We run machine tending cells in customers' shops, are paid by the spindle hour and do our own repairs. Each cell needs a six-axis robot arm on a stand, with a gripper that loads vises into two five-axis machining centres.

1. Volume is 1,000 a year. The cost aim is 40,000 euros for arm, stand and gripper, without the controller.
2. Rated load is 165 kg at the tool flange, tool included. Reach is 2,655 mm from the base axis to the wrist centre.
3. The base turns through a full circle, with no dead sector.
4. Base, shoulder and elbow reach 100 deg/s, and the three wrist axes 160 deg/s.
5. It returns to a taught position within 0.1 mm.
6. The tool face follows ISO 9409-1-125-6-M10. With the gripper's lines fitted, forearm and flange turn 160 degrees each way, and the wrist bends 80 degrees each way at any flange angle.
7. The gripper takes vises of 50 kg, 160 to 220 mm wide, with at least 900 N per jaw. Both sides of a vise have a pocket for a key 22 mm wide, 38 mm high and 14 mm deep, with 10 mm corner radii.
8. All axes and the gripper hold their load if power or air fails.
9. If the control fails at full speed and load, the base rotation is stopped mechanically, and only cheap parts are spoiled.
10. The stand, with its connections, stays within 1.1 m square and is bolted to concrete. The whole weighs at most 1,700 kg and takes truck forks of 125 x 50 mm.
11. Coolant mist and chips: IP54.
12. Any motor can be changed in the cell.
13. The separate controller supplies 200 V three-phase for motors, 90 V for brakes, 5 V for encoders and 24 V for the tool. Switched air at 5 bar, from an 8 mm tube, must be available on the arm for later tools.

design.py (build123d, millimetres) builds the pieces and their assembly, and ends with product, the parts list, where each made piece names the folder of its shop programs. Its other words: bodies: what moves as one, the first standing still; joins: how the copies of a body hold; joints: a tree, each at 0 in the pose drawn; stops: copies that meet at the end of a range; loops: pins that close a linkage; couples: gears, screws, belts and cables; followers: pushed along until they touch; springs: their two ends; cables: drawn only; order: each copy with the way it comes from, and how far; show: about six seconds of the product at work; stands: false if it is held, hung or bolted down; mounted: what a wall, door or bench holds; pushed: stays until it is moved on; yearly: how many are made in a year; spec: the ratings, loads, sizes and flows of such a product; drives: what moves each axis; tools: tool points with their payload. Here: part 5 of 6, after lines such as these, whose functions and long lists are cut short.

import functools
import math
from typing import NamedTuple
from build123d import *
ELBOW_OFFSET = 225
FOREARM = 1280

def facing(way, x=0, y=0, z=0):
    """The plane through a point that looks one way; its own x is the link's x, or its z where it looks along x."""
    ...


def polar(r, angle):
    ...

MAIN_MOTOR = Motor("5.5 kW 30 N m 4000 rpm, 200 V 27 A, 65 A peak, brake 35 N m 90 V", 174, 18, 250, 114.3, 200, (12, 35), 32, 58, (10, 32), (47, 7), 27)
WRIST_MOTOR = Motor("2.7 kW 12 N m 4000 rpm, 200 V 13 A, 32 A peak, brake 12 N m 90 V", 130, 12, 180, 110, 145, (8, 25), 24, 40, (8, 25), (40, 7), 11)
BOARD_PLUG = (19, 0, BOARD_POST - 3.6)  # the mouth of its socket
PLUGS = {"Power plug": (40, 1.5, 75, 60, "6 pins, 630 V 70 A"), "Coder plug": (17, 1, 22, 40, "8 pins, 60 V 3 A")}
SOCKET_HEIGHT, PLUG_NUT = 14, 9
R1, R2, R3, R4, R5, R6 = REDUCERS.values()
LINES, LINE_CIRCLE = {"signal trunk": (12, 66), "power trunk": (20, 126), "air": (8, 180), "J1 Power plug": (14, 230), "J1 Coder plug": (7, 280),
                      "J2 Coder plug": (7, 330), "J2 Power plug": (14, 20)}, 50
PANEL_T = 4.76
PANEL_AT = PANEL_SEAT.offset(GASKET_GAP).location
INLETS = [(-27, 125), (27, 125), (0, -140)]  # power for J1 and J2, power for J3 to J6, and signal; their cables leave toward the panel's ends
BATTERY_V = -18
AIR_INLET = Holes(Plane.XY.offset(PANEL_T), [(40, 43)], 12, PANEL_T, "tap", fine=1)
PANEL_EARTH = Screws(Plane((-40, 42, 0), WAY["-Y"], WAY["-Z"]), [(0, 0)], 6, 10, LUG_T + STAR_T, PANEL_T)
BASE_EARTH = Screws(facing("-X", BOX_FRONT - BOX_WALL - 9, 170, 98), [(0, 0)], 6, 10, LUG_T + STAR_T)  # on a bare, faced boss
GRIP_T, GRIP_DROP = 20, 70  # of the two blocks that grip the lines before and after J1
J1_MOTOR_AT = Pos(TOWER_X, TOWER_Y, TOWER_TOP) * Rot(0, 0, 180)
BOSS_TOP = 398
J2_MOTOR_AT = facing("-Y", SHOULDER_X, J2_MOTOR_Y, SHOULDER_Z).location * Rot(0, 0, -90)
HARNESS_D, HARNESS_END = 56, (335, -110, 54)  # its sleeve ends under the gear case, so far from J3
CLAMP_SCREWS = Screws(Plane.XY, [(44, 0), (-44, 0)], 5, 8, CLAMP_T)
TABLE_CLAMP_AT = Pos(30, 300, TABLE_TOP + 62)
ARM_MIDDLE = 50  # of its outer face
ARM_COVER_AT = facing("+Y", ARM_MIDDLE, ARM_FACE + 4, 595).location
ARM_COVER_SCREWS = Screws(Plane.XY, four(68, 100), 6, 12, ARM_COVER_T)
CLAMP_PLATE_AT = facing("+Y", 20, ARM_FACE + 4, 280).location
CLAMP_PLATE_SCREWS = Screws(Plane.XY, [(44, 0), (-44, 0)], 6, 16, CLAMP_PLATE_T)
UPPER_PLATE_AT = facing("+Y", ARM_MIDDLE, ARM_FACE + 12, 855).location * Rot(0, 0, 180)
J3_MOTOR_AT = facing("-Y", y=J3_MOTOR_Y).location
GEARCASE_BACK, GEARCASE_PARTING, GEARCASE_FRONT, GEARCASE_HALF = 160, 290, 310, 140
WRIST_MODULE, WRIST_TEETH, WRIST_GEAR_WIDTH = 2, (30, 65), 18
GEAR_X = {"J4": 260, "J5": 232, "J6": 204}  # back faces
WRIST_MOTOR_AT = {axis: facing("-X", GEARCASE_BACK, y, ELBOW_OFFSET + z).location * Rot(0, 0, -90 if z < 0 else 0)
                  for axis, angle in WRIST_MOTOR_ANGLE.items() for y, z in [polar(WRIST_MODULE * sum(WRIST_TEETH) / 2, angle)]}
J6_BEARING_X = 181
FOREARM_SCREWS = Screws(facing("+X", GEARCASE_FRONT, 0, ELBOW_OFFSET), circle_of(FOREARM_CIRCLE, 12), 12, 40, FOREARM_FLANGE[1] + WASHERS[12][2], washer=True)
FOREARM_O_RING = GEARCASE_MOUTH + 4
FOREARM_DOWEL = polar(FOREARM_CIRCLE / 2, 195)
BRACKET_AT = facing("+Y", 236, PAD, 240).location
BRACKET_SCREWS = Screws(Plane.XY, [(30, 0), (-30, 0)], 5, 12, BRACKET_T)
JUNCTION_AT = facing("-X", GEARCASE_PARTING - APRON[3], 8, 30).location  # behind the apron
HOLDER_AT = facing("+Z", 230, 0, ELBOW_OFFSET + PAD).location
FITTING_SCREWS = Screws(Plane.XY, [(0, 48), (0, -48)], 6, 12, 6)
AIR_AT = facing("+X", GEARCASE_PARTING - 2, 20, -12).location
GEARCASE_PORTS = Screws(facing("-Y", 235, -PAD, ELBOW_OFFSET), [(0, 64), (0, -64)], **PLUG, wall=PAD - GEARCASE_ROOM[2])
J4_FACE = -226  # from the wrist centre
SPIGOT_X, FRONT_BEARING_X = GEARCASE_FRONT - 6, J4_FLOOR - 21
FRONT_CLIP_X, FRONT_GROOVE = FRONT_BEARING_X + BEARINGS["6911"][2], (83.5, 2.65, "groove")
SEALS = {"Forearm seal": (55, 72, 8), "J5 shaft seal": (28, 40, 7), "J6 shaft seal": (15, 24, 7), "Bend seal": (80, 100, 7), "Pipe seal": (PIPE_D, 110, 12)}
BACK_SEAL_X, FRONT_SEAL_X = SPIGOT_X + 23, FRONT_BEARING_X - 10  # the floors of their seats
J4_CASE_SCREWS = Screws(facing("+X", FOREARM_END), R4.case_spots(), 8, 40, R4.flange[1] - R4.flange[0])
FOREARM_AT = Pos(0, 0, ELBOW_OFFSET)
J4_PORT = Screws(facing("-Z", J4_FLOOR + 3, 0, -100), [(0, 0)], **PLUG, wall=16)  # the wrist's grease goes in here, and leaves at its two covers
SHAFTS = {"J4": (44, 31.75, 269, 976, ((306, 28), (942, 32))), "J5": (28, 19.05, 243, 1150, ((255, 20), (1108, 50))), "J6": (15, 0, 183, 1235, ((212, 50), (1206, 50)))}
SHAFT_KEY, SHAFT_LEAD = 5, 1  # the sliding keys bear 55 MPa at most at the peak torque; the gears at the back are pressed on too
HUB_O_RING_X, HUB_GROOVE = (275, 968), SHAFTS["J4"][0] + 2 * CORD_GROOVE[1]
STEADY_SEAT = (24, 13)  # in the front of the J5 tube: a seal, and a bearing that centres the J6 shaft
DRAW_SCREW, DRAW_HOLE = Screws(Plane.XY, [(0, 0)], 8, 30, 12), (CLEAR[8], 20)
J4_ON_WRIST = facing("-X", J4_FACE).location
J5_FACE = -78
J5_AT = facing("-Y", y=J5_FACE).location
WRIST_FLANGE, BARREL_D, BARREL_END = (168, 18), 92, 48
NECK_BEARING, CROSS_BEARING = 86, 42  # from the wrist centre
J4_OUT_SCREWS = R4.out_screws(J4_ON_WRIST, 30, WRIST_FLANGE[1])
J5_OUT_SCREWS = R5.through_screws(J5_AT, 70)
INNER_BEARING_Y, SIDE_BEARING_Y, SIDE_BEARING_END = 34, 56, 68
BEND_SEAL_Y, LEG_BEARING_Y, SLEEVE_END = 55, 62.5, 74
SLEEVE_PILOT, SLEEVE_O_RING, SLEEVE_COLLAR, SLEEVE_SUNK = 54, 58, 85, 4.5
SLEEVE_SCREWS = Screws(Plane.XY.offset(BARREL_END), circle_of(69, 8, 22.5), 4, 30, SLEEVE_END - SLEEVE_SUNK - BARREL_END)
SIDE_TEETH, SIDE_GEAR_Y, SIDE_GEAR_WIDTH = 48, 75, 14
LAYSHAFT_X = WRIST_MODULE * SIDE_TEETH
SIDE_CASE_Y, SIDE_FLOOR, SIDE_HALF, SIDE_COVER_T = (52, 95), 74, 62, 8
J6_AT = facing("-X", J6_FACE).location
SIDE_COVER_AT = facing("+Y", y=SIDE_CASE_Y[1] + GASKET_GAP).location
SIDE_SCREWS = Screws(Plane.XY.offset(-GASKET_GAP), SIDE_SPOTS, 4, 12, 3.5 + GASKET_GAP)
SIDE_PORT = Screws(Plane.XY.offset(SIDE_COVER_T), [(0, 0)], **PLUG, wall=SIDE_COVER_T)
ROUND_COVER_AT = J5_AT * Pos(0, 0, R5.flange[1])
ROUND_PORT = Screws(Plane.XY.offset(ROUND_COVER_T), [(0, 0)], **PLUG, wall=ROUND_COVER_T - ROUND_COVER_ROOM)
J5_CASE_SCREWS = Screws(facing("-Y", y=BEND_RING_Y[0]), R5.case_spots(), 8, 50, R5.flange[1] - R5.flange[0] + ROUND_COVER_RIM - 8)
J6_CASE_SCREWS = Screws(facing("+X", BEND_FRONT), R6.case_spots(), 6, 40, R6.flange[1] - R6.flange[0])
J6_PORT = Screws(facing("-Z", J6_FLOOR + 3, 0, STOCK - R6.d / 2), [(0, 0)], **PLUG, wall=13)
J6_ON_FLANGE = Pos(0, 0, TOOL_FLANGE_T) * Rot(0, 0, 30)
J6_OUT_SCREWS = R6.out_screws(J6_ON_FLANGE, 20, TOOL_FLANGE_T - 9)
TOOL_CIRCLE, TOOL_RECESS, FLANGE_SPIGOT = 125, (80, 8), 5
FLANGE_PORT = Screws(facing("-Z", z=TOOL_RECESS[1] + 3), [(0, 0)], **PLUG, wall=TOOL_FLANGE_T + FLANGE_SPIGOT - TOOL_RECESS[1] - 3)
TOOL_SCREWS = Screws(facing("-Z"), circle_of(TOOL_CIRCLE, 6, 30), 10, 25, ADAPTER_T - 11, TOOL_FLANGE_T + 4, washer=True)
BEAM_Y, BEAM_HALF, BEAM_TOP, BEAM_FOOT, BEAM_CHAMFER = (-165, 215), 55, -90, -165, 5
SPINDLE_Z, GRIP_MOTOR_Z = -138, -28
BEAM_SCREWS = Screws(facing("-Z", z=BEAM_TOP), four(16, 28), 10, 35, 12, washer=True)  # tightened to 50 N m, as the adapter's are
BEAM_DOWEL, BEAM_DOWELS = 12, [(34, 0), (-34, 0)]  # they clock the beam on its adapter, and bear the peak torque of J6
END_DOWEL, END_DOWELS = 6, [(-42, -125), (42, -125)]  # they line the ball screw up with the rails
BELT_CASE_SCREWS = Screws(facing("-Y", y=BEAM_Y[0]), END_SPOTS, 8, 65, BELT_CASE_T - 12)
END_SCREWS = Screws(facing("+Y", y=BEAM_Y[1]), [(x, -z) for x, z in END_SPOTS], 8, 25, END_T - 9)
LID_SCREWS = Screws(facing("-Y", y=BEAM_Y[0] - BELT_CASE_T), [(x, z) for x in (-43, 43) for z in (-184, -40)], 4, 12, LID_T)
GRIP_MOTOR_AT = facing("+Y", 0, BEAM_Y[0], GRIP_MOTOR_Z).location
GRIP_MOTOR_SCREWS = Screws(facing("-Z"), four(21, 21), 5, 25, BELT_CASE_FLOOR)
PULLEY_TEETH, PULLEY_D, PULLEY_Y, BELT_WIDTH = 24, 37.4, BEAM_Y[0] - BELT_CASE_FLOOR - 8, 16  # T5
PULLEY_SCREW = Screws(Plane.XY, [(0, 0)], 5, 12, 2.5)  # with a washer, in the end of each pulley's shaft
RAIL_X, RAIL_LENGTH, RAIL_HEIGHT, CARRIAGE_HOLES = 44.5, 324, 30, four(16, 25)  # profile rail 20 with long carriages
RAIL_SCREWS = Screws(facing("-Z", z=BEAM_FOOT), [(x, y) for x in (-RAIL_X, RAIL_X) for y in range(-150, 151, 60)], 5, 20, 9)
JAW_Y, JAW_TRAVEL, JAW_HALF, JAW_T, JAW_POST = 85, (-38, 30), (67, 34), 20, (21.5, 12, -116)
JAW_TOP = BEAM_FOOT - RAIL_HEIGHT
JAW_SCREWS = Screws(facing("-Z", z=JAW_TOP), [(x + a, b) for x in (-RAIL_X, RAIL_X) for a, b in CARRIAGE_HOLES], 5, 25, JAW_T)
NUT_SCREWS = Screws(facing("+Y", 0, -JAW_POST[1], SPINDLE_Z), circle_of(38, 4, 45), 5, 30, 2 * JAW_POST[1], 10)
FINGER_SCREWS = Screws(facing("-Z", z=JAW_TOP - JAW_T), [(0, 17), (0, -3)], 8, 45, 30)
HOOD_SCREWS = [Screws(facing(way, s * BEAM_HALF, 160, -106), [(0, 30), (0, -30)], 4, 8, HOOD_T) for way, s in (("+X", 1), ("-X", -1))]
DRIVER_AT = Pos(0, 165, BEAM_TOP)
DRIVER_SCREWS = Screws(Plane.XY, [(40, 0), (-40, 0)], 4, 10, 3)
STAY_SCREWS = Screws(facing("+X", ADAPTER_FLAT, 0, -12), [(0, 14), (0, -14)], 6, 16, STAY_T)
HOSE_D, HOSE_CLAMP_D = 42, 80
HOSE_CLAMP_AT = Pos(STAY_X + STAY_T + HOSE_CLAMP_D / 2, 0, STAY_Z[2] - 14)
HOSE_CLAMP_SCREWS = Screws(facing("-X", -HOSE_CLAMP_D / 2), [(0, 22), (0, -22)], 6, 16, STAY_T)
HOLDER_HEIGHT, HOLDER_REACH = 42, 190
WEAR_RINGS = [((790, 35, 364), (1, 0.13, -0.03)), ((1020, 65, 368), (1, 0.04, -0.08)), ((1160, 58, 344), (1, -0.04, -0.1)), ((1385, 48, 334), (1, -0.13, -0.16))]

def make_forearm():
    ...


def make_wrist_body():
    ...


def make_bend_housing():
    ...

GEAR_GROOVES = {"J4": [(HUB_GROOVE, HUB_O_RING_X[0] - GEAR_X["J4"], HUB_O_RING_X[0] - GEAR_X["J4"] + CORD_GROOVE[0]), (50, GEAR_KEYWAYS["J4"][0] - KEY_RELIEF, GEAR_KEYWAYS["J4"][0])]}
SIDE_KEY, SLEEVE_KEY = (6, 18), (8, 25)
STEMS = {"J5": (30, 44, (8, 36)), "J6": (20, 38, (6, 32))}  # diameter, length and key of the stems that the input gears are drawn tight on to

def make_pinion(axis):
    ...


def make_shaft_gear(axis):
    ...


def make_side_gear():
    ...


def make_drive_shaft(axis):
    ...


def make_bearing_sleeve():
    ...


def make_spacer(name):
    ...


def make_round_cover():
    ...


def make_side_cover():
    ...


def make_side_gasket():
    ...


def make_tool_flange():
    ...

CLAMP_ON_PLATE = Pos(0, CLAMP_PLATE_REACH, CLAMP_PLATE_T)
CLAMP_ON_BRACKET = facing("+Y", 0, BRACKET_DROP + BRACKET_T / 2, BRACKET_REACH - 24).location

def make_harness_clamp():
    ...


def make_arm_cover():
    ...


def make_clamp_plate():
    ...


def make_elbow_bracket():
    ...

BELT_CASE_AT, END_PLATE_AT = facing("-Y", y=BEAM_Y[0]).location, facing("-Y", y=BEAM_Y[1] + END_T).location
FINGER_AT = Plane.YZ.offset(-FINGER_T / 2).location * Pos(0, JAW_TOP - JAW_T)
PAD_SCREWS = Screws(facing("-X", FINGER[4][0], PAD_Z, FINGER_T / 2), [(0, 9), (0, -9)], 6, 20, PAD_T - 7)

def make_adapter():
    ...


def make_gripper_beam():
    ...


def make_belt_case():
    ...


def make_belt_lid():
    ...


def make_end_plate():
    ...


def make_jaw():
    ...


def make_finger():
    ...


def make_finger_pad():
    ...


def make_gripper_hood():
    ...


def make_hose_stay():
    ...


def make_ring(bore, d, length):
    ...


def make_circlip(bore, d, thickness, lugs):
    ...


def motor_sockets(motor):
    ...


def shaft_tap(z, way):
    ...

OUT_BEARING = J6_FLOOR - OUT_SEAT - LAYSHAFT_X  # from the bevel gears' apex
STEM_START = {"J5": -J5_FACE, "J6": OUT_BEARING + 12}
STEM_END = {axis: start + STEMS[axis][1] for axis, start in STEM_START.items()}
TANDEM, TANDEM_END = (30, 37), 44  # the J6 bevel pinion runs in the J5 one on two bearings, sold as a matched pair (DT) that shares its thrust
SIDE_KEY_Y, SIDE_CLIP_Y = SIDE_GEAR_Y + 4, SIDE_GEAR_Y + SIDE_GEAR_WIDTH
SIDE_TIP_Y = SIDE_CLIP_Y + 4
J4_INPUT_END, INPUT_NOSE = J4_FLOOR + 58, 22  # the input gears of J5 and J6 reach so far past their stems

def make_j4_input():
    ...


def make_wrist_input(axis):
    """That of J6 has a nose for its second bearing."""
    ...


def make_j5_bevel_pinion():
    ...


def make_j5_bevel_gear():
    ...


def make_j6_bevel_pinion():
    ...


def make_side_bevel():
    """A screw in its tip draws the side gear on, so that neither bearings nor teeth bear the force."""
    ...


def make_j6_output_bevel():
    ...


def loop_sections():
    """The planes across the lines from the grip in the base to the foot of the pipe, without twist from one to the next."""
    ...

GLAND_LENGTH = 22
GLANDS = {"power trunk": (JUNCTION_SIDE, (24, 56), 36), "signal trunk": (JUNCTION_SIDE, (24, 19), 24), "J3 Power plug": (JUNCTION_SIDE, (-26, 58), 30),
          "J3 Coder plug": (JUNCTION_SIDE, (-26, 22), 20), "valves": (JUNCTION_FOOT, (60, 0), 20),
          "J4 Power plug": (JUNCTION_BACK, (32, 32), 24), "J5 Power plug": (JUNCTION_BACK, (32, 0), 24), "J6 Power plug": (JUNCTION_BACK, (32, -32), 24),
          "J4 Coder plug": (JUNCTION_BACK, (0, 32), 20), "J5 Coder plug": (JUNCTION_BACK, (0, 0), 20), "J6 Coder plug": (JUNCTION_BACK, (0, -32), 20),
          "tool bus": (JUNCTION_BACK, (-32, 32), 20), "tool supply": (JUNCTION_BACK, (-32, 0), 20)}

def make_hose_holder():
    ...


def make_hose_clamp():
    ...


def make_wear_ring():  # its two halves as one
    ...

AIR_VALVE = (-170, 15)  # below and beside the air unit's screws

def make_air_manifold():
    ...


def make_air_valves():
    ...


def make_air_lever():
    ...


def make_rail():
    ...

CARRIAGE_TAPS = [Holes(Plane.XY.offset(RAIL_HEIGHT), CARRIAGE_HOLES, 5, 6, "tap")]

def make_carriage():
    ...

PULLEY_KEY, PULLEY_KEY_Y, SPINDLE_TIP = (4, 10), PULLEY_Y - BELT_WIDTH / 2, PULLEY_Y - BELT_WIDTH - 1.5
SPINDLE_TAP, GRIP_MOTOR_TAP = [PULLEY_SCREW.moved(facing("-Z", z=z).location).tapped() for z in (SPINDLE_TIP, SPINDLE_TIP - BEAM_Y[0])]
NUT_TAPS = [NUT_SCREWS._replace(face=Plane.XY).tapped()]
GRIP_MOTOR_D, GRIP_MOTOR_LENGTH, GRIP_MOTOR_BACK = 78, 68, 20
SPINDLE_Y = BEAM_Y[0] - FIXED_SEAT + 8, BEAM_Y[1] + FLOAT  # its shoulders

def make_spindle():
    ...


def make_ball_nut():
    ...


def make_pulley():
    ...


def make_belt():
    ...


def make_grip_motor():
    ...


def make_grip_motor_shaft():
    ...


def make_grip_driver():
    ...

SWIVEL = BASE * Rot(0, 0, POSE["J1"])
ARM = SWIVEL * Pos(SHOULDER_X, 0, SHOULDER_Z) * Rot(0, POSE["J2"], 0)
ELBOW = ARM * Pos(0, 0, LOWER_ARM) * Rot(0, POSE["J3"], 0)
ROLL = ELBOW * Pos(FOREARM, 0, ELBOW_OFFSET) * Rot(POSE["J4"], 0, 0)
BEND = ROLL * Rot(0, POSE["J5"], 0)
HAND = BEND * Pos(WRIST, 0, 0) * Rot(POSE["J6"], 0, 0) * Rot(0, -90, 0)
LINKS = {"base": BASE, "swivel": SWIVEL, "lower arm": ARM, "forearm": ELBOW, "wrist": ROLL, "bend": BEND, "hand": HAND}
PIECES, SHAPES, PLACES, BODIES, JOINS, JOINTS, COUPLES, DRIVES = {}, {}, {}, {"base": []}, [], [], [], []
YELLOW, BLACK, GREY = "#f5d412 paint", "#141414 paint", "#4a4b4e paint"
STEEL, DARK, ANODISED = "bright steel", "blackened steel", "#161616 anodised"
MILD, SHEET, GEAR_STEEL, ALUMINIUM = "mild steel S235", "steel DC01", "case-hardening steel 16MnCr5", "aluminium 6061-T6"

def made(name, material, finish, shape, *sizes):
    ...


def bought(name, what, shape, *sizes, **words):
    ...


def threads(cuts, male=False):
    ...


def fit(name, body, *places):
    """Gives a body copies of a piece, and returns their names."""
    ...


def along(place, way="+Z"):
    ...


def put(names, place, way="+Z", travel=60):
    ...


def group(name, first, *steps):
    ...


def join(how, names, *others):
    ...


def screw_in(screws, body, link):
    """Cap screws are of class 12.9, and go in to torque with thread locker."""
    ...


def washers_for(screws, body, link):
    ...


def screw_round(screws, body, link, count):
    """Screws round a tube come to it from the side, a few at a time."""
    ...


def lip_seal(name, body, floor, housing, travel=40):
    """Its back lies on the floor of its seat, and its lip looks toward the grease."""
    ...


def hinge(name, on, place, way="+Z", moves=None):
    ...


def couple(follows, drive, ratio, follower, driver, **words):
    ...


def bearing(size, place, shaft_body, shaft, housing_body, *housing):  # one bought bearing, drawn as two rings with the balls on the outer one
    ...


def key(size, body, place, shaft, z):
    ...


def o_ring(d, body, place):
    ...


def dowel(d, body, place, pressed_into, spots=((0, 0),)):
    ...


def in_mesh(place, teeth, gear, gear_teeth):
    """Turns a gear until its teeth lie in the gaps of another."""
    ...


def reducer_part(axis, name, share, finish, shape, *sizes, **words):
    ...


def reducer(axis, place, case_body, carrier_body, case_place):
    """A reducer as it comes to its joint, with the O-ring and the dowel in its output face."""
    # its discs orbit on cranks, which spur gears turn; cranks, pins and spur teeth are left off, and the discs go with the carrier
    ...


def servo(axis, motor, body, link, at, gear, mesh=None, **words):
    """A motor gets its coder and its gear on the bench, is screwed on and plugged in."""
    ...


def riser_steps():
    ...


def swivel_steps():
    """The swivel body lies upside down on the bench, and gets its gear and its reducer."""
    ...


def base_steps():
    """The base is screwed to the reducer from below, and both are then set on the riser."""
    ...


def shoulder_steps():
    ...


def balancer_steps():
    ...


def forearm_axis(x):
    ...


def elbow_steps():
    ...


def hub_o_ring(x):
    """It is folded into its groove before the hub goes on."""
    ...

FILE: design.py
def forearm_steps():
    # each gear's bearings: size, x, and the body that the outer ring slides in
    carried = {"J6": [("6906", J6_BEARING_X, "forearm"), ("6906", GEAR_X["J5"], "J5 shaft")], "J5": [("6809", GEAR_X["J4"], "J4 shaft")], "J4": [("6911", SPIGOT_X, "forearm")]}
    steps, front_keys = [], {}
    for axis, bearings in carried.items():
        body, (d, _, back, front, keys) = f"{axis} shaft", SHAFTS[axis]
        hinge(body, "forearm", forearm_axis(GEAR_X[axis]))
        shaft = fit(made(f"{axis} drive shaft", "steel C45", STEEL, make_drive_shaft, axis), body, forearm_axis(back))
        gear = join("press", fit(made(f"{axis} gear", GEAR_STEEL, STEEL, make_shaft_gear, axis), body, forearm_axis(GEAR_X[axis])), *shaft)
        (rear, rear_length), (fore, fore_length) = keys
        seal = [lip_seal("J6 shaft seal", body, forearm_axis(front - STEADY_SEAT[1]), shaft[0])] if axis == "J5" else []
        if axis in GEAR_GROOVES:
            steps.append(group(f"{axis} gear", gear, hub_o_ring(HUB_O_RING_X[0])))
            gear = [f"@{axis} gear"]
        steps += [group(body, shaft, key((SHAFT_KEY, rear_length), body, forearm_axis(0), d, rear), put(gear, ELBOW, "-X", 80),
                        *[put(bearing(size, forearm_axis(x), body, f"{axis} gear-1", outer), ELBOW, *(("+X", front - x + 10) if x > GEAR_X[axis] else ("-X", 20)))
                          for size, x, outer in bearings], *seal),
                  put([f"@{body}"], ELBOW, "+X", 1020)]
        front_keys[axis] = key((SHAFT_KEY, fore_length), body, forearm_axis(0), d, fore)
    forearm = fit(made("Forearm", "aluminium A356", YELLOW, make_forearm), "forearm", ELBOW * FOREARM_AT)
    steps += [put(bearing("6802", forearm_axis(SHAFTS["J5"][3] - 5.5), "J6 shaft", "J6 drive shaft-1", "J5 shaft", "J5 drive shaft-1"), ELBOW, "+X", 100), front_keys["J4"],
              put(dowel(10, "forearm", forearm_axis(GEARCASE_FRONT) * Pos(*FOREARM_DOWEL), "Elbow housing-1"), ELBOW, "+X", 20),
              {**o_ring(FOREARM_O_RING, "forearm", forearm_axis(GEARCASE_FRONT) * Rot(180, 0, 0)), "travel": 950},
              group("forearm", forearm, lip_seal("Forearm seal", "forearm", forearm_axis(BACK_SEAL_X) * Rot(180, 0, 0), forearm[0]),
                    lip_seal("Forearm seal", "forearm", forearm_axis(FRONT_SEAL_X), forearm[0], 60), screw_in(J4_PORT, "forearm", ELBOW * FOREARM_AT)),
              put(["@forearm"], ELBOW, "+X", 950), *screw_round(FOREARM_SCREWS, "forearm", ELBOW, 3), screw_in(GEARCASE_PORTS, "forearm", ELBOW)]
    for axis, words in (("J4", {}), ("J5", {"with": "J4"}), ("J6", {"with": "J5"})):
        steps += servo(axis, WRIST_MOTOR, "forearm", ELBOW, WRIST_MOTOR_AT[axis], made(f"{axis} pinion", GEAR_STEEL, STEEL, make_pinion, axis),
                       (WRIST_TEETH[0], forearm_axis(0), WRIST_TEETH[1]), **words)
    sun = fit(reducer_part("J4", "input gear", 0.06, STEEL, make_j4_input), "J4 shaft", forearm_axis(0))
    clip = bought("Forearm circlip", "internal circlip DIN472 80 x 2.5", make_circlip, 72, FRONT_GROOVE[0], 2.5, 69, material="spring steel", finish=DARK)
    return steps + [group("J4 input", sun, hub_o_ring(HUB_O_RING_X[1]), put(bearing("6911", forearm_axis(FRONT_BEARING_X), "J4 shaft", sun[0], "forearm", forearm[0]), ELBOW, "-X"),
                          lip_seal("J5 shaft seal", "J4 shaft", forearm_axis(J4_INPUT_END - SEALS["J5 shaft seal"][2] - 1), sun[0])),
                    put(["@J4 input"], ELBOW, "+X", 300), put(join("snap", fit(clip, "forearm", forearm_axis(FRONT_CLIP_X)), *forearm), ELBOW, "+X", 300),
                    reducer("J4", ROLL * J4_ON_WRIST, "forearm", "wrist", ELBOW * Pos(FOREARM, 0, ELBOW_OFFSET) * J4_ON_WRIST),
                    put(["@J4 reducer"], ELBOW, "+X", 270), screw_in(J4_CASE_SCREWS, "forearm", ELBOW * FOREARM_AT), front_keys["J5"], front_keys["J6"]]


def wrist_steps():
    # the bevel gears are bought as three lapped pairs with no box of their own, and their teeth aren't drawn
    def bevel(name, kit, body, place, shape, **words):
        return fit(bought(name, f"open right-angle gearbox set, lapped spiral bevel pair 1:1, {kit}", shape, material="steel", finish=STEEL, **words), body, place)

    neck, cross, side, out = ROLL * facing("-X").location, ROLL * facing("-Y").location, BEND * facing("+Y").location, BEND * facing("+X", LAYSHAFT_X).location
    splined = ELBOW * facing("-X", FOREARM, 0, ELBOW_OFFSET).location
    barrel_at = ROLL * facing("+Y").location
    lay = in_mesh(BEND * facing("+Y", LAYSHAFT_X).location, SIDE_TEETH, side, SIDE_TEETH)
    hinge("J4", "forearm", ROLL * Pos(J4_FACE, 0), "+X", "wrist")
    hinge("J5", "wrist", BEND, "+Y", "bend")
    hinge("J6", "bend", HAND, "-Z", "hand")
    for name, place in (("J5 input", cross), ("J6 input", out), ("layshaft", lay), ("cross shaft", side)):
        hinge(name, "bend", place)
    body = fit(made("Wrist body", "ductile iron", YELLOW, make_wrist_body), "wrist", ROLL)
    housing = fit(made("Bend housing", "ductile iron", YELLOW, make_bend_housing), "bend", BEND)
    large, small, last = "module 2.5, 24 teeth", "module 2, 20 teeth, socket and stem", "module 2, 20 teeth, two stems"
    j5_pinion = bevel("J5 bevel pinion", large, "J5 shaft", splined, make_j5_bevel_pinion)
    j5_gear = bevel("J5 bevel gear", large, "J5 input", cross, make_j5_bevel_gear, threads=threads([shaft_tap(STEM_END["J5"], "+Z")]))
    j6_pinion = bevel("J6 bevel pinion", small, "J6 shaft", splined, make_j6_bevel_pinion)
    j6_cross = bevel("J6 cross bevel", small, "cross shaft", side, make_side_bevel, threads=threads([shaft_tap(SIDE_TIP_Y, "+Z")]))
    j6_lay = bevel("J6 layshaft bevel", last, "layshaft", lay, make_side_bevel, threads=threads([shaft_tap(SIDE_TIP_Y, "+Z")]))
    j6_out = bevel("J6 output bevel", last, "J6 input", out, make_j6_output_bevel, threads=threads([shaft_tap(STEM_END["J6"], "+Z")]))
    j5_sun = fit(reducer_part("J5", "input gear", 0.06, STEEL, make_wrist_input, "J5"), "J5 input", cross * Pos(0, 0, STEM_START["J5"]))
    j6_sun = fit(reducer_part("J6", "input gear", 0.04, STEEL, make_wrist_input, "J6"), "J6 input", out * Pos(0, 0, STEM_START["J6"]))
    sleeve = fit(made("Bearing sleeve", "steel C45", STEEL, make_bearing_sleeve), "wrist", barrel_at)

    def spacer(name, turning, place):
        return put(fit(made(name, "steel C45", STEEL, make_spacer, name), turning, place), place, travel=140)

    def paired(turning, gear, place, first, second, name):
        return [put(bearing("6909", place * Pos(0, 0, first), turning, gear[0], "wrist"), place, travel=150), spacer(name, turning, place * Pos(0, 0, first + 12)),
                put(bearing("6909", place * Pos(0, 0, second - 12), turning, gear[0], "wrist"), place)]

    def input_gear(axis, sun, gear, place):
        d, tail, size = STEMS[axis]
        return [key(size, f"{axis} input", place, d, STEM_END[axis] - tail / 2), put(join("press", sun, *gear), place),
                screw_in(DRAW_SCREW, f"{axis} input", place * Pos(0, 0, STEM_END[axis]))]

    def side_shaft(turning, gear, place, holder):
        return [put(bearing("6005", place * Pos(0, 0, INNER_BEARING_Y), turning, gear[0], holder), place, travel=80),
                spacer("Side spacer", turning, place * Pos(0, 0, INNER_BEARING_Y + 12)), put(bearing("6005", place * Pos(0, 0, SIDE_BEARING_Y), turning, gear[0], holder), place)]

    def bore_circlip(place):
        clip = bought("Bore circlip", "internal circlip DIN472 47 x 1.75", make_circlip, 42, 49.5, 1.75, 39, material="spring steel", finish=DARK)
        return put(join("snap", fit(clip, "bend", place), *housing), place)

    def side_gear(turning, gear, place):
        outer = bought("Shaft circlip", "external circlip DIN471 20 x 1.2", make_circlip, 19, 23.2, 1.2, 22, material="spring steel", finish=DARK)
        return [put(join("press", fit(made("Side gear", GEAR_STEEL, STEEL, make_side_gear), turning, place * Pos(0, 0, SIDE_GEAR_Y)), *gear), place),
                put(join("snap", fit(outer, turning, place * Pos(0, 0, SIDE_CLIP_Y)), *gear), place)]

    # The J5 and J6 shafts run through J4, and the cross shaft lies on J5, so they also make one turn with each turn of those joints.
    couple("J4 shaft", "J4", R4.ratio, "J4 input gear-1", "J4 carrier-1", unit=True)
    couple("J5 input", "J5", R5.ratio, j5_sun[0], "J5 carrier-1", unit=True)
    couple("J5 shaft", "J5 input", 1 - 1 / R5.ratio, j5_pinion[0], j5_gear[0], unit=True)  # the input's turns are counted from the bend housing
    couple("J6 input", "J6", R6.ratio, j6_sun[0], "J6 carrier-1", unit=True)
    couple("layshaft", "J6 input", -1, j6_lay[0], j6_out[0], unit=True)
    couple("cross shaft", "layshaft", -1, "Side gear-1", "Side gear-2")
    couple("J6 shaft", "cross shaft", 1, j6_pinion[0], j6_cross[0], unit=True)
    for axis in GEAR_X:
        couple(f"{axis} rotor", f"{axis} shaft", -WRIST_TEETH[1] / WRIST_TEETH[0], f"{axis} pinion-1", f"{axis} gear-1")
    flange = fit(made("Tool flange", "steel C45", DARK, make_tool_flange), "hand", HAND)
    return [
        group("J6 pinion", j6_pinion, *[put(bearing("6805 DT", splined * Pos(0, 0, z), "J6 shaft", j6_pinion[0], "J5 shaft", j5_pinion[0]), neck, travel=90) for z in TANDEM]),
        group("neck", j5_pinion, put(["@J6 pinion"], neck, "-Z"), *paired("J5 shaft", j5_pinion, splined, NECK_BEARING, -J4_FACE, "Neck spacer")),
        group("J5 input", j5_gear, *paired("J5 input", j5_gear, cross, CROSS_BEARING, -J5_FACE, "Cross spacer"), *input_gear("J5", j5_sun, j5_gear, cross)),
        group("J6 input", j6_out, put(bearing("6005", out * Pos(0, 0, OUT_BEARING), "J6 input", j6_out[0], "bend"), out), *input_gear("J6", j6_sun, j6_out, out)),
        group("sleeve", sleeve, put(bearing("6816", barrel_at * Pos(0, 0, LEG_BEARING_Y), "wrist", sleeve[0], "bend"), side, "-Z")),
        group("cross shaft", j6_cross, *side_shaft("cross shaft", j6_cross, side, "wrist"), key(SIDE_KEY, "cross shaft", side, 20, SIDE_KEY_Y), put(["@sleeve"], side, travel=70)),
        group("layshaft", j6_lay, *side_shaft("layshaft", j6_lay, lay, "bend"), key(SIDE_KEY, "layshaft", lay, 20, SIDE_KEY_Y)),
        reducer("J5", ROLL * J5_AT, "bend", "wrist", BEND * J5_AT), reducer("J6", HAND * J6_ON_FLANGE, "bend", "hand", BEND * J6_AT),
        group("wrist", body, put(["@neck"], neck, travel=230), o_ring(SLEEVE_O_RING, "wrist", barrel_at * facing("-Z", z=BARREL_END).location),
              put(housing, BEND, "+X", 220), put(["@J5 input"], cross, travel=100), put(["@J5 reducer"], cross, travel=80), screw_in(J5_OUT_SCREWS, "wrist", ROLL),
              lip_seal("Bend seal", "bend", side * Pos(0, 0, BEND_SEAL_Y), housing[0], 50), put(["@cross shaft"], side, travel=100), screw_in(SLEEVE_SCREWS, "wrist", barrel_at),
              # the housing settles on both its bearings before the reducer's case is screwed to it
              put(fit(made("Round cover", ALUMINIUM, YELLOW, make_round_cover), "bend", BEND * ROUND_COVER_AT), cross), screw_in(J5_CASE_SCREWS, "bend", BEND),
              screw_in(ROUND_PORT, "bend", BEND * ROUND_COVER_AT), put(["@layshaft"], lay, travel=100), bore_circlip(lay * Pos(0, 0, SIDE_BEARING_END)),
              *side_gear("cross shaft", j6_cross, side), *side_gear("layshaft", j6_lay, lay),
              put(fit(made("Side gasket", "rubber NBR", "black rubber", make_side_gasket), "bend", side * Pos(0, 0, SIDE_CASE_Y[1])), side),
              put(fit(made("Side cover", ALUMINIUM, YELLOW, make_side_cover), "bend", BEND * SIDE_COVER_AT), side), screw_in(SIDE_SCREWS, "bend", BEND * SIDE_COVER_AT),
              screw_in(SIDE_PORT, "bend", BEND * SIDE_COVER_AT), put(["@J6 input"], out), bore_circlip(out * Pos(0, 0, STEM_START["J6"])),
              put(bearing("6805", out * Pos(0, 0, STEM_END["J6"] + INPUT_NOSE - 7), "J6 input", j6_sun[0], "hand"), out),
              put(["@J6 reducer"], out), screw_in(J6_CASE_SCREWS, "bend", BEND),
              put(flange, out), screw_in(J6_OUT_SCREWS, "hand", HAND), screw_in(J6_PORT, "bend", BEND), screw_in(FLANGE_PORT, "hand", HAND)),
        put(["@wrist"], ROLL, "+X", 200), *screw_round(J4_OUT_SCREWS, "wrist", ROLL, R4.out_ring[1])]


def harness_steps():
    def clamp(body, place):
        return [put(fit(made("Harness clamp", SHEET, YELLOW, make_harness_clamp), body, place), place, travel=20), screw_in(CLAMP_SCREWS, body, place)]

    cover, bracket = ARM * ARM_COVER_AT, ELBOW * BRACKET_AT
    steps = [put(fit(made("Arm cover", SHEET, YELLOW, make_arm_cover), "lower arm", cover), cover), screw_in(ARM_COVER_SCREWS, "lower arm", cover),
             group("elbow bracket", fit(made("Elbow bracket", MILD, YELLOW, make_elbow_bracket), "forearm", bracket), *clamp("forearm", bracket * CLAMP_ON_BRACKET)),
             put(["@elbow bracket"], bracket), screw_in(BRACKET_SCREWS, "forearm", bracket)]
    for place in (ARM * CLAMP_PLATE_AT, ARM * UPPER_PLATE_AT):
        steps += [put(fit(made("Clamp plate", MILD, YELLOW, make_clamp_plate), "lower arm", place), place), screw_in(CLAMP_PLATE_SCREWS, "lower arm", place),
                  *clamp("lower arm", place * CLAMP_ON_PLATE)]
    air = "air unit G1/4 with three 24 V 2 W solenoid valves and a shut-off cock"  # for air tools; with the servo gripper its outlets are plugged
    fittings = [(HOLDER_AT, [bought("Hose holder", "dress pack holder with spring return, size 36", make_hose_holder, material="PA6", finish="black plastic", grams=1100)]),
                (AIR_AT, [bought("Air manifold", air, make_air_manifold, material="aluminium", finish="aluminium", grams=1100),
                          bought("Air valves", air, make_air_valves, material="PA6", finish="black plastic", grams=400),
                          bought("Air lever", air, make_air_lever, material="PA6", finish="#a01e1e plastic", grams=15)])]
    for at, names in fittings:
        steps += [put([fit(name, "forearm", ELBOW * at)[0] for name in names], ELBOW * at, travel=30), screw_in(FITTING_SCREWS, "forearm", ELBOW * at)]
    return clamp("swivel", SWIVEL * TABLE_CLAMP_AT), steps

def gripper_steps():
    spindle_at, motor_at = HAND * facing("+Y", z=SPINDLE_Z).location, HAND * GRIP_MOTOR_AT
    guide, screw = "profile rail 20 with two long carriages, 324 long, 21 kN, 350 N m", "ball screw 16 x 5, right and left hand, with two nuts, 13.5 kN"
    drive = "flat servo gear motor 24 V 150 W, 2 N m, 720 rpm, with brake and encoder"
    hard = dict(material="bearing steel", finish=STEEL)
    beam = fit(made("Gripper beam", ALUMINIUM, ANODISED, make_gripper_beam), "hand", HAND)
    adapter = fit(made("Gripper adapter", ALUMINIUM, ANODISED, make_adapter), "hand", HAND)
    case = fit(made("Belt case", ALUMINIUM, ANODISED, make_belt_case), "hand", HAND * BELT_CASE_AT)
    end = fit(made("End plate", ALUMINIUM, ANODISED, make_end_plate), "hand", HAND * END_PLATE_AT)
    spindle = fit(bought("Ball screw", screw, make_spindle, grams=640, threads=threads([SPINDLE_TAP]), **hard), "spindle", spindle_at)
    motor = fit(bought("Gripper motor", drive, make_grip_motor, material="aluminium", finish="aluminium", grams=1100, threads=threads([GRIP_MOTOR_SCREWS.tapped()])), "hand", motor_at)
    shaft = fit(bought("Gripper motor shaft", drive, make_grip_motor_shaft, material="steel", finish=STEEL, grams=100, threads=threads([GRIP_MOTOR_TAP])), "gripper motor", motor_at)
    rails = fit(bought("Rail", guide, make_rail, grams=716, **hard), "hand", *[HAND * facing("-Z", x, 0, BEAM_FOOT).location for x in (-RAIL_X, RAIL_X)])
    on_spindle, on_rails, fingers = [], [], []
    for body, angle in (("left jaw", 0), ("right jaw", 180)):
        place = HAND * Rot(0, 0, angle) * Pos(0, JAW_Y)
        JOINTS.append({"name": body, "type": "slide", "on": "hand", "moves": body, "at": (place * Pos(0, 0, JAW_TOP)).position, "axis": along(place, "+Y"), "range": JAW_TRAVEL})
        rails += fit(bought("Carriage", guide, make_carriage, grams=390, threads=threads(CARRIAGE_TAPS), **hard), body,
                     *[place * facing("-Z", x, 0, BEAM_FOOT).location for x in (-RAIL_X, RAIL_X)])
        spindle += fit(bought("Ball nut", screw, make_ball_nut, grams=200, threads=threads(NUT_TAPS), **hard), body, place * NUT_SCREWS.face.location)
        on_spindle += [put(fit(made("Jaw", ALUMINIUM, ANODISED, make_jaw), body, place), place, "+Y", 170), screw_in(NUT_SCREWS, body, place)]
        on_rails.append(screw_in(JAW_SCREWS, body, place))
        tip = place * FINGER_AT * PAD_SCREWS.face.location
        fingers += [put(fit(made("Finger", "structural steel S355", DARK, make_finger), body, place * FINGER_AT), HAND, "-Z"), screw_in(FINGER_SCREWS, body, place),
                    put(fit(made("Finger pad", "alloy steel 42CrMo4", STEEL, make_finger_pad), body, tip), tip, travel=20), screw_in(PAD_SCREWS, body, place * FINGER_AT)]
    hinge("spindle", "hand", spindle_at)
    hinge("gripper motor", "hand", motor_at)
    pulley = bought("Pulley", "timing pulley T5, 24 teeth, 16 mm belt, bore 12, keyway", make_pulley, material="aluminium", finish="aluminium", grams=60)
    washer = bought("End washer", "thick steel washer DIN7349, 5.3 x 15 x 2", make_ring, 5.3, 15, 2, material="steel", finish="zinc steel")
    pulleys, on_shafts = [], []
    for body, z in (("spindle", SPINDLE_Z), ("gripper motor", GRIP_MOTOR_Z)):
        tip = HAND * facing("-Y", 0, SPINDLE_TIP, z).location
        pulleys += fit(pulley, body, HAND * facing("-Y", 0, PULLEY_Y, z).location)
        on_shafts += [put(fit(washer, body, tip * Pos(0, 0, PULLEY_SCREW.grip - 2)), tip), screw_in(PULLEY_SCREW, body, tip)]
    belt = fit(bought("Belt", "timing belt T5, 16 wide, endless, 340 long", make_belt, material="rubber", finish="black rubber", grams=13, flexible=True),
               "hand", HAND * facing("-Y", 0, PULLEY_Y, SPINDLE_Z).location)
    couple("spindle", "left jaw", -360 / 5, spindle[0], spindle[1], unit=True)
    couple("right jaw", "spindle", -5 / 360, spindle[2], spindle[0], unit=True)
    COUPLES.append({"follows": "gripper motor", "drive": "spindle", "between": pulleys[::-1], "belt": belt[0]})
    DRIVES.append({"joint": "left jaw", "by": motor + shaft, "rated": 1050, "peak": 1500, "speed": 60, "brake": True})
    driver = bought("Gripper driver", "servo driver 24 V 10 A with fieldbus and brake output, in a sealed IP65 case with potted leads", make_grip_driver,
                    material="aluminium", finish="aluminium", grams=320)
    clamp = bought("Hose clamp", "dress pack end clamp, size 36", make_hose_clamp, material="PA6", finish="black plastic", grams=210, threads=threads([HOSE_CLAMP_SCREWS.tapped()]))
    wear = bought("Wear ring", "dress pack wear ring, size 36", make_wear_ring, material="PA6", finish="black plastic", grams=30)
    lid = HAND * LID_SCREWS.face.location

    def rail_screws(side, carriages=()):
        """The screws in the open, or those under one jaw's carriages, which are pushed inward for them."""
        spots = [(x, y) for x, y in RAIL_SCREWS.spots if (abs(y + JAW_Y) < 50) - (abs(y - JAW_Y) < 50) == side]
        step = screw_in(RAIL_SCREWS._replace(spots=spots), "hand", HAND)
        return {**step, "aside": {name: along(HAND, "-Y") * side * 55 for name in carriages}} if side else step

    clip = bought("Spindle circlip", "internal circlip DIN472 28 x 1.2", make_circlip, 24.4, 29.4, 1.2, 22, material="spring steel", finish=DARK)
    return [
        group("jaws", spindle, *on_spindle, put(bearing("6001", spindle_at * Pos(0, 0, SPINDLE_Y[1]), "spindle", spindle[0], "hand"), HAND, "+Y")),
        group("gripper motor", motor + shaft, key(PULLEY_KEY, "gripper motor", motor_at, 12, PULLEY_KEY_Y - BEAM_Y[0])),
        group("belt case", case, put(bearing("6001", spindle_at * Pos(0, 0, SPINDLE_Y[0] - 8), "spindle", spindle[0], "hand", case[0]), HAND, "+Y"),
              put(join("snap", fit(clip, "hand", spindle_at * Pos(0, 0, SPINDLE_Y[0])), *case), HAND, "+Y"),
              put(["@gripper motor"], motor_at), screw_in(GRIP_MOTOR_SCREWS, "hand", motor_at)),
        group("hose stay", fit(made("Hose stay", MILD, "zinc steel", make_hose_stay), "hand", HAND), put(fit(clamp, "hand", HAND * HOSE_CLAMP_AT), HAND, "+X"),
              screw_in(HOSE_CLAMP_SCREWS, "hand", HAND * HOSE_CLAMP_AT)),
        group("adapter", adapter, put(dowel(10, "hand", HAND * Pos(TOOL_CIRCLE / 2, 0), adapter[0]), HAND),
              put(dowel(BEAM_DOWEL, "hand", HAND * Pos(0, 0, BEAM_TOP), adapter[0], BEAM_DOWELS), HAND, "-Z")),
        put(["@adapter"], HAND, "-Z"), washers_for(TOOL_SCREWS, "hand", HAND), screw_in(TOOL_SCREWS, "hand", HAND),
        put(beam, HAND, "-Z"), washers_for(BEAM_SCREWS, "hand", HAND), screw_in(BEAM_SCREWS, "hand", HAND),
        *[put(dowel(END_DOWEL, "hand", HAND * facing("-Y", y=y).location, beam[0], END_DOWELS), HAND, way) for y, way in zip(BEAM_Y, ("-Y", "+Y"))],
        *[put([rails[k], rails[2 + k], rails[5 - k]], HAND, "-Z") for k in (0, 1)], rail_screws(0), rail_screws(1, rails[2:4]), rail_screws(-1, rails[4:]),
        put(["@jaws"], HAND, "-Z", 90), *on_rails, put(end, HAND, "+Y"), screw_in(END_SCREWS, "hand", HAND),
        put(["@belt case"], HAND, "-Y"), screw_in(BELT_CASE_SCREWS, "hand", HAND),
        {"put": key(PULLEY_KEY, "spindle", spindle_at, 12, PULLEY_KEY_Y)["put"], "path": [along(HAND, "+X") * 8, along(HAND, "-Y") * 60]},
        group("belt", pulleys, {"put": belt, "in_place": "wound"}),  # the endless belt is laid round its pulleys, and goes on with them
        put(["@belt"], HAND, "-Y"), *on_shafts,
        put(fit(made("Belt lid", "aluminium 5052-H32", ANODISED, make_belt_lid), "hand", lid), lid), screw_in(LID_SCREWS, "hand", HAND), *fingers,
        put(fit(driver, "hand", HAND * DRIVER_AT), HAND, travel=50), screw_in(DRIVER_SCREWS, "hand", HAND * DRIVER_AT),
        {"put": fit(made("Gripper hood", SHEET, BLACK, make_gripper_hood), "hand", HAND), "path": [along(HAND) * 85, along(HAND, "+Y") * 150]},
        *[screw_in(side, "hand", HAND) for side in HOOD_SCREWS],
        put(["@hose stay"], HAND, "+X"), screw_in(STAY_SCREWS, "hand", HAND),
        put(fit(wear, "forearm", *[ELBOW * Plane(middle, z_dir=way).location for middle, way in WEAR_RINGS]), ELBOW)]


TABLE_CLAMP_STEPS, HARNESS_STEPS = harness_steps()
ORDER = [*riser_steps(), *swivel_steps(), *base_steps(), *TABLE_CLAMP_STEPS, *shoulder_steps(), *balancer_steps(), *elbow_steps(), *forearm_steps(), *wrist_steps(),
         *HARNESS_STEPS, *gripper_steps()]


# ================================================================ cables
def via(body, *points, beside=(0, 0, 0)):
    """Points of a cable on one link, each a place and a direction in that link's coordinates."""
    return [[body, (LINKS[body] * Pos(*point) * Pos(*beside)).position, along(LINKS[body], way)] for point, way in points]


def on(at, *point):
    return tuple((at * Pos(*point)).position)


def cable(d, *runs, finish="black rubber"):
    return {"d": d, "finish": finish, "through": [point for run in runs for point in run]}


def plug_end(motor, at, name):
    place = at * motor_sockets(motor)[name].face.offset(PLUGS[name][3] - PLUG_NUT).location
    return tuple(place.position), tuple(along(place, "-Z"))


def coder_lead(motor, body, at):
    """From the coder board into the motor, where it runs on to the coder socket."""
    x, y, z = BOARD_PLUG
    return cable(4, via(body, *[(on(at, x, y, motor.length + height), tuple(along(at, "-Z"))) for height in (z, -3)]))


def inlet_pin(inlet, v):
    return on(PANEL_AT, INLETS[inlet][0], INLETS[inlet][1] + v, PANEL_T - 22)


def gland(name, way="+Z"):
    face, spot, _ = GLANDS[name]
    place = JUNCTION_AT * face.location * Pos(*spot, GLAND_LENGTH)
    return tuple(place.position), tuple(along(place, way))


def up_the_pipe(line, start):
    """From the back of the panel through the grip in the base, the slack loop and the J1 pipe to the grip on the swivel body; it twists between the grips."""
    x, y = polar(LINE_CIRCLE / 2, LINES[line][1])
    sections = [loop_sections()[0].offset(-GRIP_T), *loop_sections()]
    return [*via("base", (start, "+X"), *[(on(section.location, x, y), tuple(section.z_dir)) for section in sections]),
            *via("swivel", *[((x, y, z), "+Z") for z in (BOSS_TOP, BOSS_TOP + GRIP_T)])]


def up_the_arm(beside=0):
    """The harness from the clamp on the swivel body to the underside of the gear case. It hangs in a slack loop beside each of J2 and J3."""
    lower, upper, elbow, table = [on(at, 0, 0, HARNESS_D / 2 - 1) for at in (
        CLAMP_PLATE_AT * CLAMP_ON_PLATE, UPPER_PLATE_AT * CLAMP_ON_PLATE, BRACKET_AT * CLAMP_ON_BRACKET, TABLE_CLAMP_AT)]
    return [*via("swivel", (table, "+Y"), ((250, 425, 500), (1, 0, 0.6)), beside=(beside, 0, 0)),
            *via("lower arm", ((35, 375, 20), (0.2, -0.3, 1)), (lower, "+Z"), ((35, 342, 330), (0.1, -0.1, 1)), ((48, 311, 432), (0.05, -0.5, 1)), ((ARM_MIDDLE, 250, 595), "+Z"),
                 ((ARM_MIDDLE, 314, 762), (0, 0.55, 1)), ((ARM_MIDDLE, 358, 870), (0, 0.05, 1)), (upper, "+Z"), beside=(-beside, 0, 0)),
            *via("forearm", ((70, 470, 62), (0.3, 1, 0.5)), ((190, 460, 135), (0.6, -1, 0.4)), (elbow, "-Y"), ((325, 115, 75), (0.3, -0.9, -0.5)), ((335, 0, 48), "-Y"),
                 (HARNESS_END, "-Y"), beside=(-beside, 0, 0))]


def from_the_panel(line, start, beside):
    return up_the_pipe(line, start) + via("swivel", ((beside + 8, 95, 486), (0.1, 1, 0)), ((beside + 28, 220, 434), (0.05, 1, -0.2))) + up_the_arm(beside)


def trunk(line, inlet, beside):
    """It turns round the edge of the apron in a half circle."""
    (front, y, z), back = HARNESS_END, gland(line)[0][0]
    r = (front - beside - back) / 2
    return cable(LINES[line][0], from_the_panel(line, inlet_pin(inlet, 15), beside), via("forearm", ((back + r, y - r, z), "-X"), ((back, y, z), "+Y"), gland(line, "-Z")))


def behind_the_motors(line, x, y):
    """From the junction box up between the wrist motors' caps."""
    u, v = GLANDS[line][1]
    return via("forearm", gland(line), ((118 + u / 2, 14 + v, 100), (-0.3, 0.1, 1)), ((25, 22 + v, 186 + u / 2), (-1, -0.1, 0.2)), ((x, y, 255), "+Z"), ((x, y, 345), "+Z"))


def along_the_hose(beside=0):
    return [*via("forearm", (on(HOLDER_AT, -40, 0, HOLDER_HEIGHT), "+X"), (on(HOLDER_AT, HOLDER_REACH, 0, HOLDER_HEIGHT), "+X"), *WEAR_RINGS, beside=(0, beside, 0)),
            *via("hand", *[(on(HOSE_CLAMP_AT, 0, 0, z), "-Z") for z in (13, -13)], beside=(0, beside, 0))]


def motor_cables(name, main, wrist, row):
    """The power cables (row 0) or the coder cables (row 1) of all six motors, with their diameters."""
    more = 22 * row
    j4, j5, j6 = [plug_end(WRIST_MOTOR, at, name) for at in WRIST_MOTOR_AT.values()]
    return [
        cable(main, up_the_pipe(f"J1 {name}", inlet_pin(2 * row, -30)),
              via("swivel", ((-70, -60, 478 + more), (-1, -0.45, 0.2)), ((-245, -140 - more, 600), (-0.3, -0.4, 1)), plug_end(MAIN_MOTOR, J1_MOTOR_AT, name))),
        cable(main, up_the_pipe(f"J2 {name}", inlet_pin(2 * row, -10)),
              via("swivel", ((75 - more, -60 - more, 478), (1, -0.8, 0)), ((225, -155 - 2 * more, 445), (1, -0.4, -0.1)), plug_end(MAIN_MOTOR, J2_MOTOR_AT, name))),
        cable(main, via("forearm", gland(f"J3 {name}"), plug_end(MAIN_MOTOR, J3_MOTOR_AT, name))),
        *[cable(wrist, behind_the_motors(f"{axis} {name}", -34 - 18 * row, 16 * side), via("forearm", ((10 - 36 * row, 42 * side, 478 - 44 * row), (1, 0.7 * side, 0)), plug))
          for axis, side, plug in (("J4", 1, j4), ("J5", -1, j5))],
        cable(wrist, via("forearm", gland(f"J6 {name}"), ((122 - more / 2, -100, 64 - more), (-0.3, -1, 0.1)), ((90 - 2 * more, -245, 100), (-0.4, -0.3, 1)), j6))]


CABLES = [
    trunk("power trunk", 1, -4), trunk("signal trunk", 2, 13),
    cable(LINES["air"][0], from_the_panel("air", on(PANEL_AT, *AIR_INLET.spots[0], PANEL_T - 18), -18),  # the air tube, drawn as a cable
          via("forearm", ((300, -190, 10), (-1, 0, -0.8)), ((228, -70, -120), (-0.1, 1, -0.8)), (on(AIR_AT, AIR_VALVE[0] - 20, AIR_VALVE[1], -16), "+X")), finish="black plastic"),
    cable(HARNESS_D, up_the_arm(), finish="#8e8f96 fabric"),  # the sleeve round these three
    *motor_cables("Power plug", LINES["J1 Power plug"][0], 12, 0), *motor_cables("Coder plug", LINES["J1 Coder plug"][0], 7, 1),
    *[coder_lead(MAIN_MOTOR, *where) for where in (("swivel", J1_MOTOR_AT), ("swivel", J2_MOTOR_AT), ("forearm", J3_MOTOR_AT))],
    *[coder_lead(WRIST_MOTOR, "forearm", at) for at in WRIST_MOTOR_AT.values()],
    cable(4, via("base", (on(PANEL_AT, 0, BATTERY_V, PANEL_T - 66), "+X"), ((-355, -63, 98), "-Y"), (inlet_pin(2, 45), "-X"))),
    *[cable(6, via("base", *run), finish="#9ac832 plastic") for run in (
        *[[(inlet_pin(inlet, 45), "+X"), ((-375, 118, 98 + INLETS[inlet][0] / 2), (1, -0.3, 0)), (on(BASE_EARTH.face.location, 0, -18, 5), "+Y")] for inlet in (0, 1)],
        [(inlet_pin(0, -48), "+X"), ((-400, 60, 74), "-Y"), (on(PANEL_AT * PANEL_EARTH.face.location, 0, -18, 5), (-1, 0, -0.3))])],
    cable(6, via("forearm", gland("valves"), (on(AIR_AT, -65, -25, -22), "+X"))),
    # The hose is corrugated, and its holder pays it out so that it swings with the wrist. Its stay and clamp clear the wrist at any J6 while J5 is within 90 degrees;
    # with the hose on, the controller keeps them 40 degrees of J6 off the inside of a sharply bent wrist, and J4 and J6 within 180 degrees each way
    cable(HOSE_D, along_the_hose(), finish="black plastic"),
    *[cable(8, behind_the_motors(line, -42 + beside, 0), via("forearm", ((40, beside, 398), (1, 0, 0.1))), along_the_hose(beside),
            via("hand", ((150, 75 + beside, -15 + 2 * beside), (-0.6, 0.4, -0.7)), ((60, 85, -62 + beside), (-1, 0.2, -0.1)), ((12, 127, -72 + beside), "+Y")),
            finish=colour) for line, beside, colour in (("tool bus", 8, "#58c848 plastic"), ("tool supply", -8, "grey plastic"))],
    cable(6, via("hand", ((-20, 127, -76), "-Y"), ((-60, 0, -74), "-Y"), ((-16, BEAM_Y[0] + GRIP_MOTOR_LENGTH, GRIP_MOTOR_Z - 22), "-Y"))),
]


def copies(name):
    shape = SHAPES[name]()
    return [place * shape for place in PLACES[name]]


if __name__ == "__main__":
    assembly = Compound(children=[
        *copies("Arm cover"),  # Arm cover
        *copies("Elbow bracket"),  # Elbow bracket
        *copies("Harness clamp"),  # Harness clamp
        *copies("Clamp plate"),  # Clamp plate
        *copies("Floor plate"),  # Floor plate
        *copies("End wall"),  # End wall
        *copies("Side wall"),  # Side wall
        *copies("Gusset"),  # Gusset
        *copies("Top plate"),  # Top plate
        *copies("Centre gear"),  # Centre gear
        *copies("Swivel body"),  # Swivel body
        *copies("J1 dog"),  # J1 dog
        *copies("Base"),  # Base
        *copies("Cable pipe"),  # Cable pipe
        *copies("Drag block"),  # Drag block
        *copies("Crush tube"),  # Crush tube
        *copies("Drag bar"),  # Drag bar
        *copies("Panel gasket"),  # Panel gasket
        *copies("Connector panel"),  # Connector panel
        *copies("J1 pinion"),  # J1 pinion
        *copies("Coder board"),  # Coder board
        *copies("Coder cap"),  # Coder cap
        *copies("Lower arm"),  # Lower arm
        *copies("Balancer case"),  # Balancer case
        *copies("Balancer front plate"),  # Balancer front plate
        *copies("Rod guide"),  # Rod guide
        *copies("Balancer rod"),  # Balancer rod
        *copies("Rod eye"),  # Rod eye
        *copies("Spring disc"),  # Spring disc
        *copies("Outer spring"),  # Outer spring
        *copies("Inner spring"),  # Inner spring
        *copies("Core spring"),  # Core spring
        *copies("Balancer cap"),  # Balancer cap
        *copies("Trunnion pin"),  # Trunnion pin
        *copies("Crank pin"),  # Crank pin
        *copies("Elbow housing"),  # Elbow housing
        *copies("J6 drive shaft"),  # J6 drive shaft
        *copies("J6 gear"),  # J6 gear
        *copies("J5 drive shaft"),  # J5 drive shaft
        *copies("J5 gear"),  # J5 gear
        *copies("J4 drive shaft"),  # J4 drive shaft
        *copies("J4 gear"),  # J4 gear
        *copies("Forearm"),  # Forearm
        *copies("J4 pinion"),  # J4 pinion
        *copies("J5 pinion"),  # J5 pinion
        *copies("J6 pinion"),  # J6 pinion
        *copies("Wrist body"),  # Wrist body
        *copies("Bend housing"),  # Bend housing
        *copies("Bearing sleeve"),  # Bearing sleeve
        *copies("Tool flange"),  # Tool flange
        *copies("Neck spacer"),  # Neck spacer
        *copies("Cross spacer"),  # Cross spacer
        *copies("Side spacer"),  # Side spacer
        *copies("Round cover"),  # Round cover
        *copies("Side gear"),  # Side gear
        *copies("Side gasket"),  # Side gasket
        *copies("Side cover"),  # Side cover
        *copies("Gripper beam"),  # Gripper beam
        *copies("Gripper adapter"),  # Gripper adapter
        *copies("Belt case"),  # Belt case
        *copies("End plate"),  # End plate
        *copies("Jaw"),  # Jaw
        *copies("Finger"),  # Finger
        *copies("Finger pad"),  # Finger pad
        *copies("Hose stay"),  # Hose stay
        *copies("Belt lid"),  # Belt lid
        *copies("Gripper hood"),  # Gripper hood
        *copies("Screw M6x12"),  # Screw M6x12
        *copies("Screw M5x8"),  # Screw M5x8
        *copies("Screw M5x12"),  # Screw M5x12
        *copies("Screw M6x16"),  # Screw M6x16
        *copies("Hose holder"),  # Hose holder
        *copies("Air manifold"),  # Air manifold
        *copies("Air valves"),  # Air valves
        *copies("Air lever"),  # Air lever
        *copies("Floor anchor"),  # Floor anchor
        *copies("Dowel 16"),  # Dowel 16
        *copies("J1 input gear"),  # J1 input gear
        *copies("J1 carrier"),  # J1 carrier
        *copies("J1 reducer case"),  # J1 reducer case
        *copies("J1 main bearing"),  # J1 main bearing
        *copies("J1 cycloid disc"),  # J1 cycloid disc
        *copies("J1 lip seal"),  # J1 lip seal
        *copies("J1 case O-ring"),  # J1 case O-ring
        *copies("Dowel 12"),  # Dowel 12
        *copies("O ring 237"),  # O ring 237
        *copies("Key 8x25"),  # Key 8x25
        *copies("Inner ring 6822"),  # Inner ring 6822
        *copies("Outer ring 6822"),  # Outer ring 6822
        *copies("Pipe seal"),  # Pipe seal
        *copies("Screw M12x55"),  # Screw M12x55
        *copies("Base bolt"),  # Base bolt
        *copies("Inlet"),  # Inlet
        *copies("Inlet hood"),  # Inlet hood
        *copies("Battery case"),  # Battery case
        *copies("Air inlet"),  # Air inlet
        *copies("Pipe liner"),  # Pipe liner
        *copies("Base cable grip"),  # Base cable grip
        *copies("O ring 107"),  # O ring 107
        *copies("Set screw"),  # Set screw
        *copies("Screw M16x60"),  # Screw M16x60
        *copies("Screw M6x30"),  # Screw M6x30
        *copies("Washer M20"),  # Washer M20
        *copies("Earth washer"),  # Earth washer
        *copies("Earth lug"),  # Earth lug
        *copies("Screw M6x10"),  # Screw M6x10
        *copies("Screw M4x8"),  # Screw M4x8
        *copies("Drain plug"),  # Drain plug
        *copies("Top cable grip"),  # Top cable grip
        *copies("Grease plug"),  # Grease plug
        *copies("Main motor housing"),  # Main motor housing
        *copies("Main motor stator"),  # Main motor stator
        *copies("Main motor rotor"),  # Main motor rotor
        *copies("Main motor brake"),  # Main motor brake
        *copies("Main motor bearing"),  # Main motor bearing
        *copies("Screw M3x8"),  # Screw M3x8
        *copies("O ring 76"),  # O ring 76
        *copies("Screw M4x10"),  # Screw M4x10
        *copies("O ring 121"),  # O ring 121
        *copies("Key 10x32"),  # Key 10x32
        *copies("Screw M8x30"),  # Screw M8x30
        *copies("Screw M12x35"),  # Screw M12x35
        *copies("Power plug"),  # Power plug
        *copies("Coder plug"),  # Coder plug
        *copies("Buffer"),  # Buffer
        *copies("J2 carrier"),  # J2 carrier
        *copies("J2 reducer case"),  # J2 reducer case
        *copies("J2 main bearing"),  # J2 main bearing
        *copies("J2 cycloid disc"),  # J2 cycloid disc
        *copies("J2 lip seal"),  # J2 lip seal
        *copies("J2 case O-ring"),  # J2 case O-ring
        *copies("O ring 187"),  # O ring 187
        *copies("Screw M12x120"),  # Screw M12x120
        *copies("Screw M16x65"),  # Screw M16x65
        *copies("J2 input gear"),  # J2 input gear
        *copies("Bush 40"),  # Bush 40
        *copies("Rod nut"),  # Rod nut
        *copies("Bush 20"),  # Bush 20
        *copies("Screw M10x50"),  # Screw M10x50
        *copies("Screw M6x20"),  # Screw M6x20
        *copies("Junction box"),  # Junction box
        *copies("J3 carrier"),  # J3 carrier
        *copies("J3 reducer case"),  # J3 reducer case
        *copies("J3 main bearing"),  # J3 main bearing
        *copies("J3 cycloid disc"),  # J3 cycloid disc
        *copies("J3 lip seal"),  # J3 lip seal
        *copies("J3 case O-ring"),  # J3 case O-ring
        *copies("Dowel 10"),  # Dowel 10
        *copies("O ring 147"),  # O ring 147
        *copies("Screw M12x45"),  # Screw M12x45
        *copies("Screw M12x110"),  # Screw M12x110
        *copies("J3 input gear"),  # J3 input gear
        *copies("Key 5x50"),  # Key 5x50
        *copies("Inner ring 6906"),  # Inner ring 6906
        *copies("Outer ring 6906"),  # Outer ring 6906
        *copies("J6 shaft seal"),  # J6 shaft seal
        *copies("Key 5x20"),  # Key 5x20
        *copies("Inner ring 6809"),  # Inner ring 6809
        *copies("Outer ring 6809"),  # Outer ring 6809
        *copies("Key 5x28"),  # Key 5x28
        *copies("Inner ring 6911"),  # Inner ring 6911
        *copies("Outer ring 6911"),  # Outer ring 6911
        *copies("Key 5x32"),  # Key 5x32
        *copies("Inner ring 6802"),  # Inner ring 6802
        *copies("Outer ring 6802"),  # Outer ring 6802
        *copies("O ring 171"),  # O ring 171
        *copies("Forearm seal"),  # Forearm seal
        *copies("Washer M12"),  # Washer M12
        *copies("Screw M12x40"),  # Screw M12x40
        *copies("Wrist motor housing"),  # Wrist motor housing
        *copies("Wrist motor stator"),  # Wrist motor stator
        *copies("Wrist motor rotor"),  # Wrist motor rotor
        *copies("Wrist motor brake"),  # Wrist motor brake
        *copies("Wrist motor bearing"),  # Wrist motor bearing
        *copies("O ring 117"),  # O ring 117
        *copies("Screw M8x25"),  # Screw M8x25
        *copies("J4 input gear"),  # J4 input gear
        *copies("J5 shaft seal"),  # J5 shaft seal
        *copies("J4 carrier"),  # J4 carrier
        *copies("J4 reducer case"),  # J4 reducer case
        *copies("J4 main bearing"),  # J4 main bearing
        *copies("J4 cycloid disc"),  # J4 cycloid disc
        *copies("J4 lip seal"),  # J4 lip seal
        *copies("J4 case O-ring"),  # J4 case O-ring
        *copies("Dowel 8"),  # Dowel 8
        *copies("O ring 97"),  # O ring 97
        *copies("Screw M8x40"),  # Screw M8x40
        *copies("J5 bevel pinion"),  # J5 bevel pinion
        *copies("J5 bevel gear"),  # J5 bevel gear
        *copies("J6 bevel pinion"),  # J6 bevel pinion
        *copies("J6 cross bevel"),  # J6 cross bevel
        *copies("J6 layshaft bevel"),  # J6 layshaft bevel
        *copies("J6 output bevel"),  # J6 output bevel
        *copies("J5 input gear"),  # J5 input gear
        *copies("J6 input gear"),  # J6 input gear
        *copies("Inner ring 6805"),  # Inner ring 6805
        *copies("Outer ring 6805"),  # Outer ring 6805
        *copies("Inner ring 6909"),  # Inner ring 6909
        *copies("Outer ring 6909"),  # Outer ring 6909
        *copies("Key 8x36"),  # Key 8x36
        *copies("Inner ring 6005"),  # Inner ring 6005
        *copies("Outer ring 6005"),  # Outer ring 6005
        *copies("Key 6x32"),  # Key 6x32
        *copies("Key 6x18"),  # Key 6x18
        *copies("J5 carrier"),  # J5 carrier
        *copies("J5 reducer case"),  # J5 reducer case
        *copies("J5 main bearing"),  # J5 main bearing
        *copies("J5 cycloid disc"),  # J5 cycloid disc
        *copies("J5 lip seal"),  # J5 lip seal
        *copies("J5 case O-ring"),  # J5 case O-ring
        *copies("O ring 135"),  # O ring 135
        *copies("J6 carrier"),  # J6 carrier
        *copies("J6 reducer case"),  # J6 reducer case
        *copies("J6 main bearing"),  # J6 main bearing
        *copies("J6 cycloid disc"),  # J6 cycloid disc
        *copies("J6 lip seal"),  # J6 lip seal
        *copies("J6 case O-ring"),  # J6 case O-ring
        *copies("Dowel 6"),  # Dowel 6
        *copies("O ring 69"),  # O ring 69
        *copies("O ring 55"),  # O ring 55
        *copies("Screw M10x70"),  # Screw M10x70
        *copies("Screw M8x50"),  # Screw M8x50
        *copies("Screw M4x30"),  # Screw M4x30
        *copies("Bend seal"),  # Bend seal
        *copies("Bore circlip"),  # Bore circlip
        *copies("Shaft circlip"),  # Shaft circlip
        *copies("Screw M4x12"),  # Screw M4x12
        *copies("Screw M6x40"),  # Screw M6x40
        *copies("Screw M8x20"),  # Screw M8x20
        *copies("Ball screw"),  # Ball screw
        *copies("Gripper motor"),  # Gripper motor
        *copies("Gripper motor shaft"),  # Gripper motor shaft
        *copies("Rail"),  # Rail
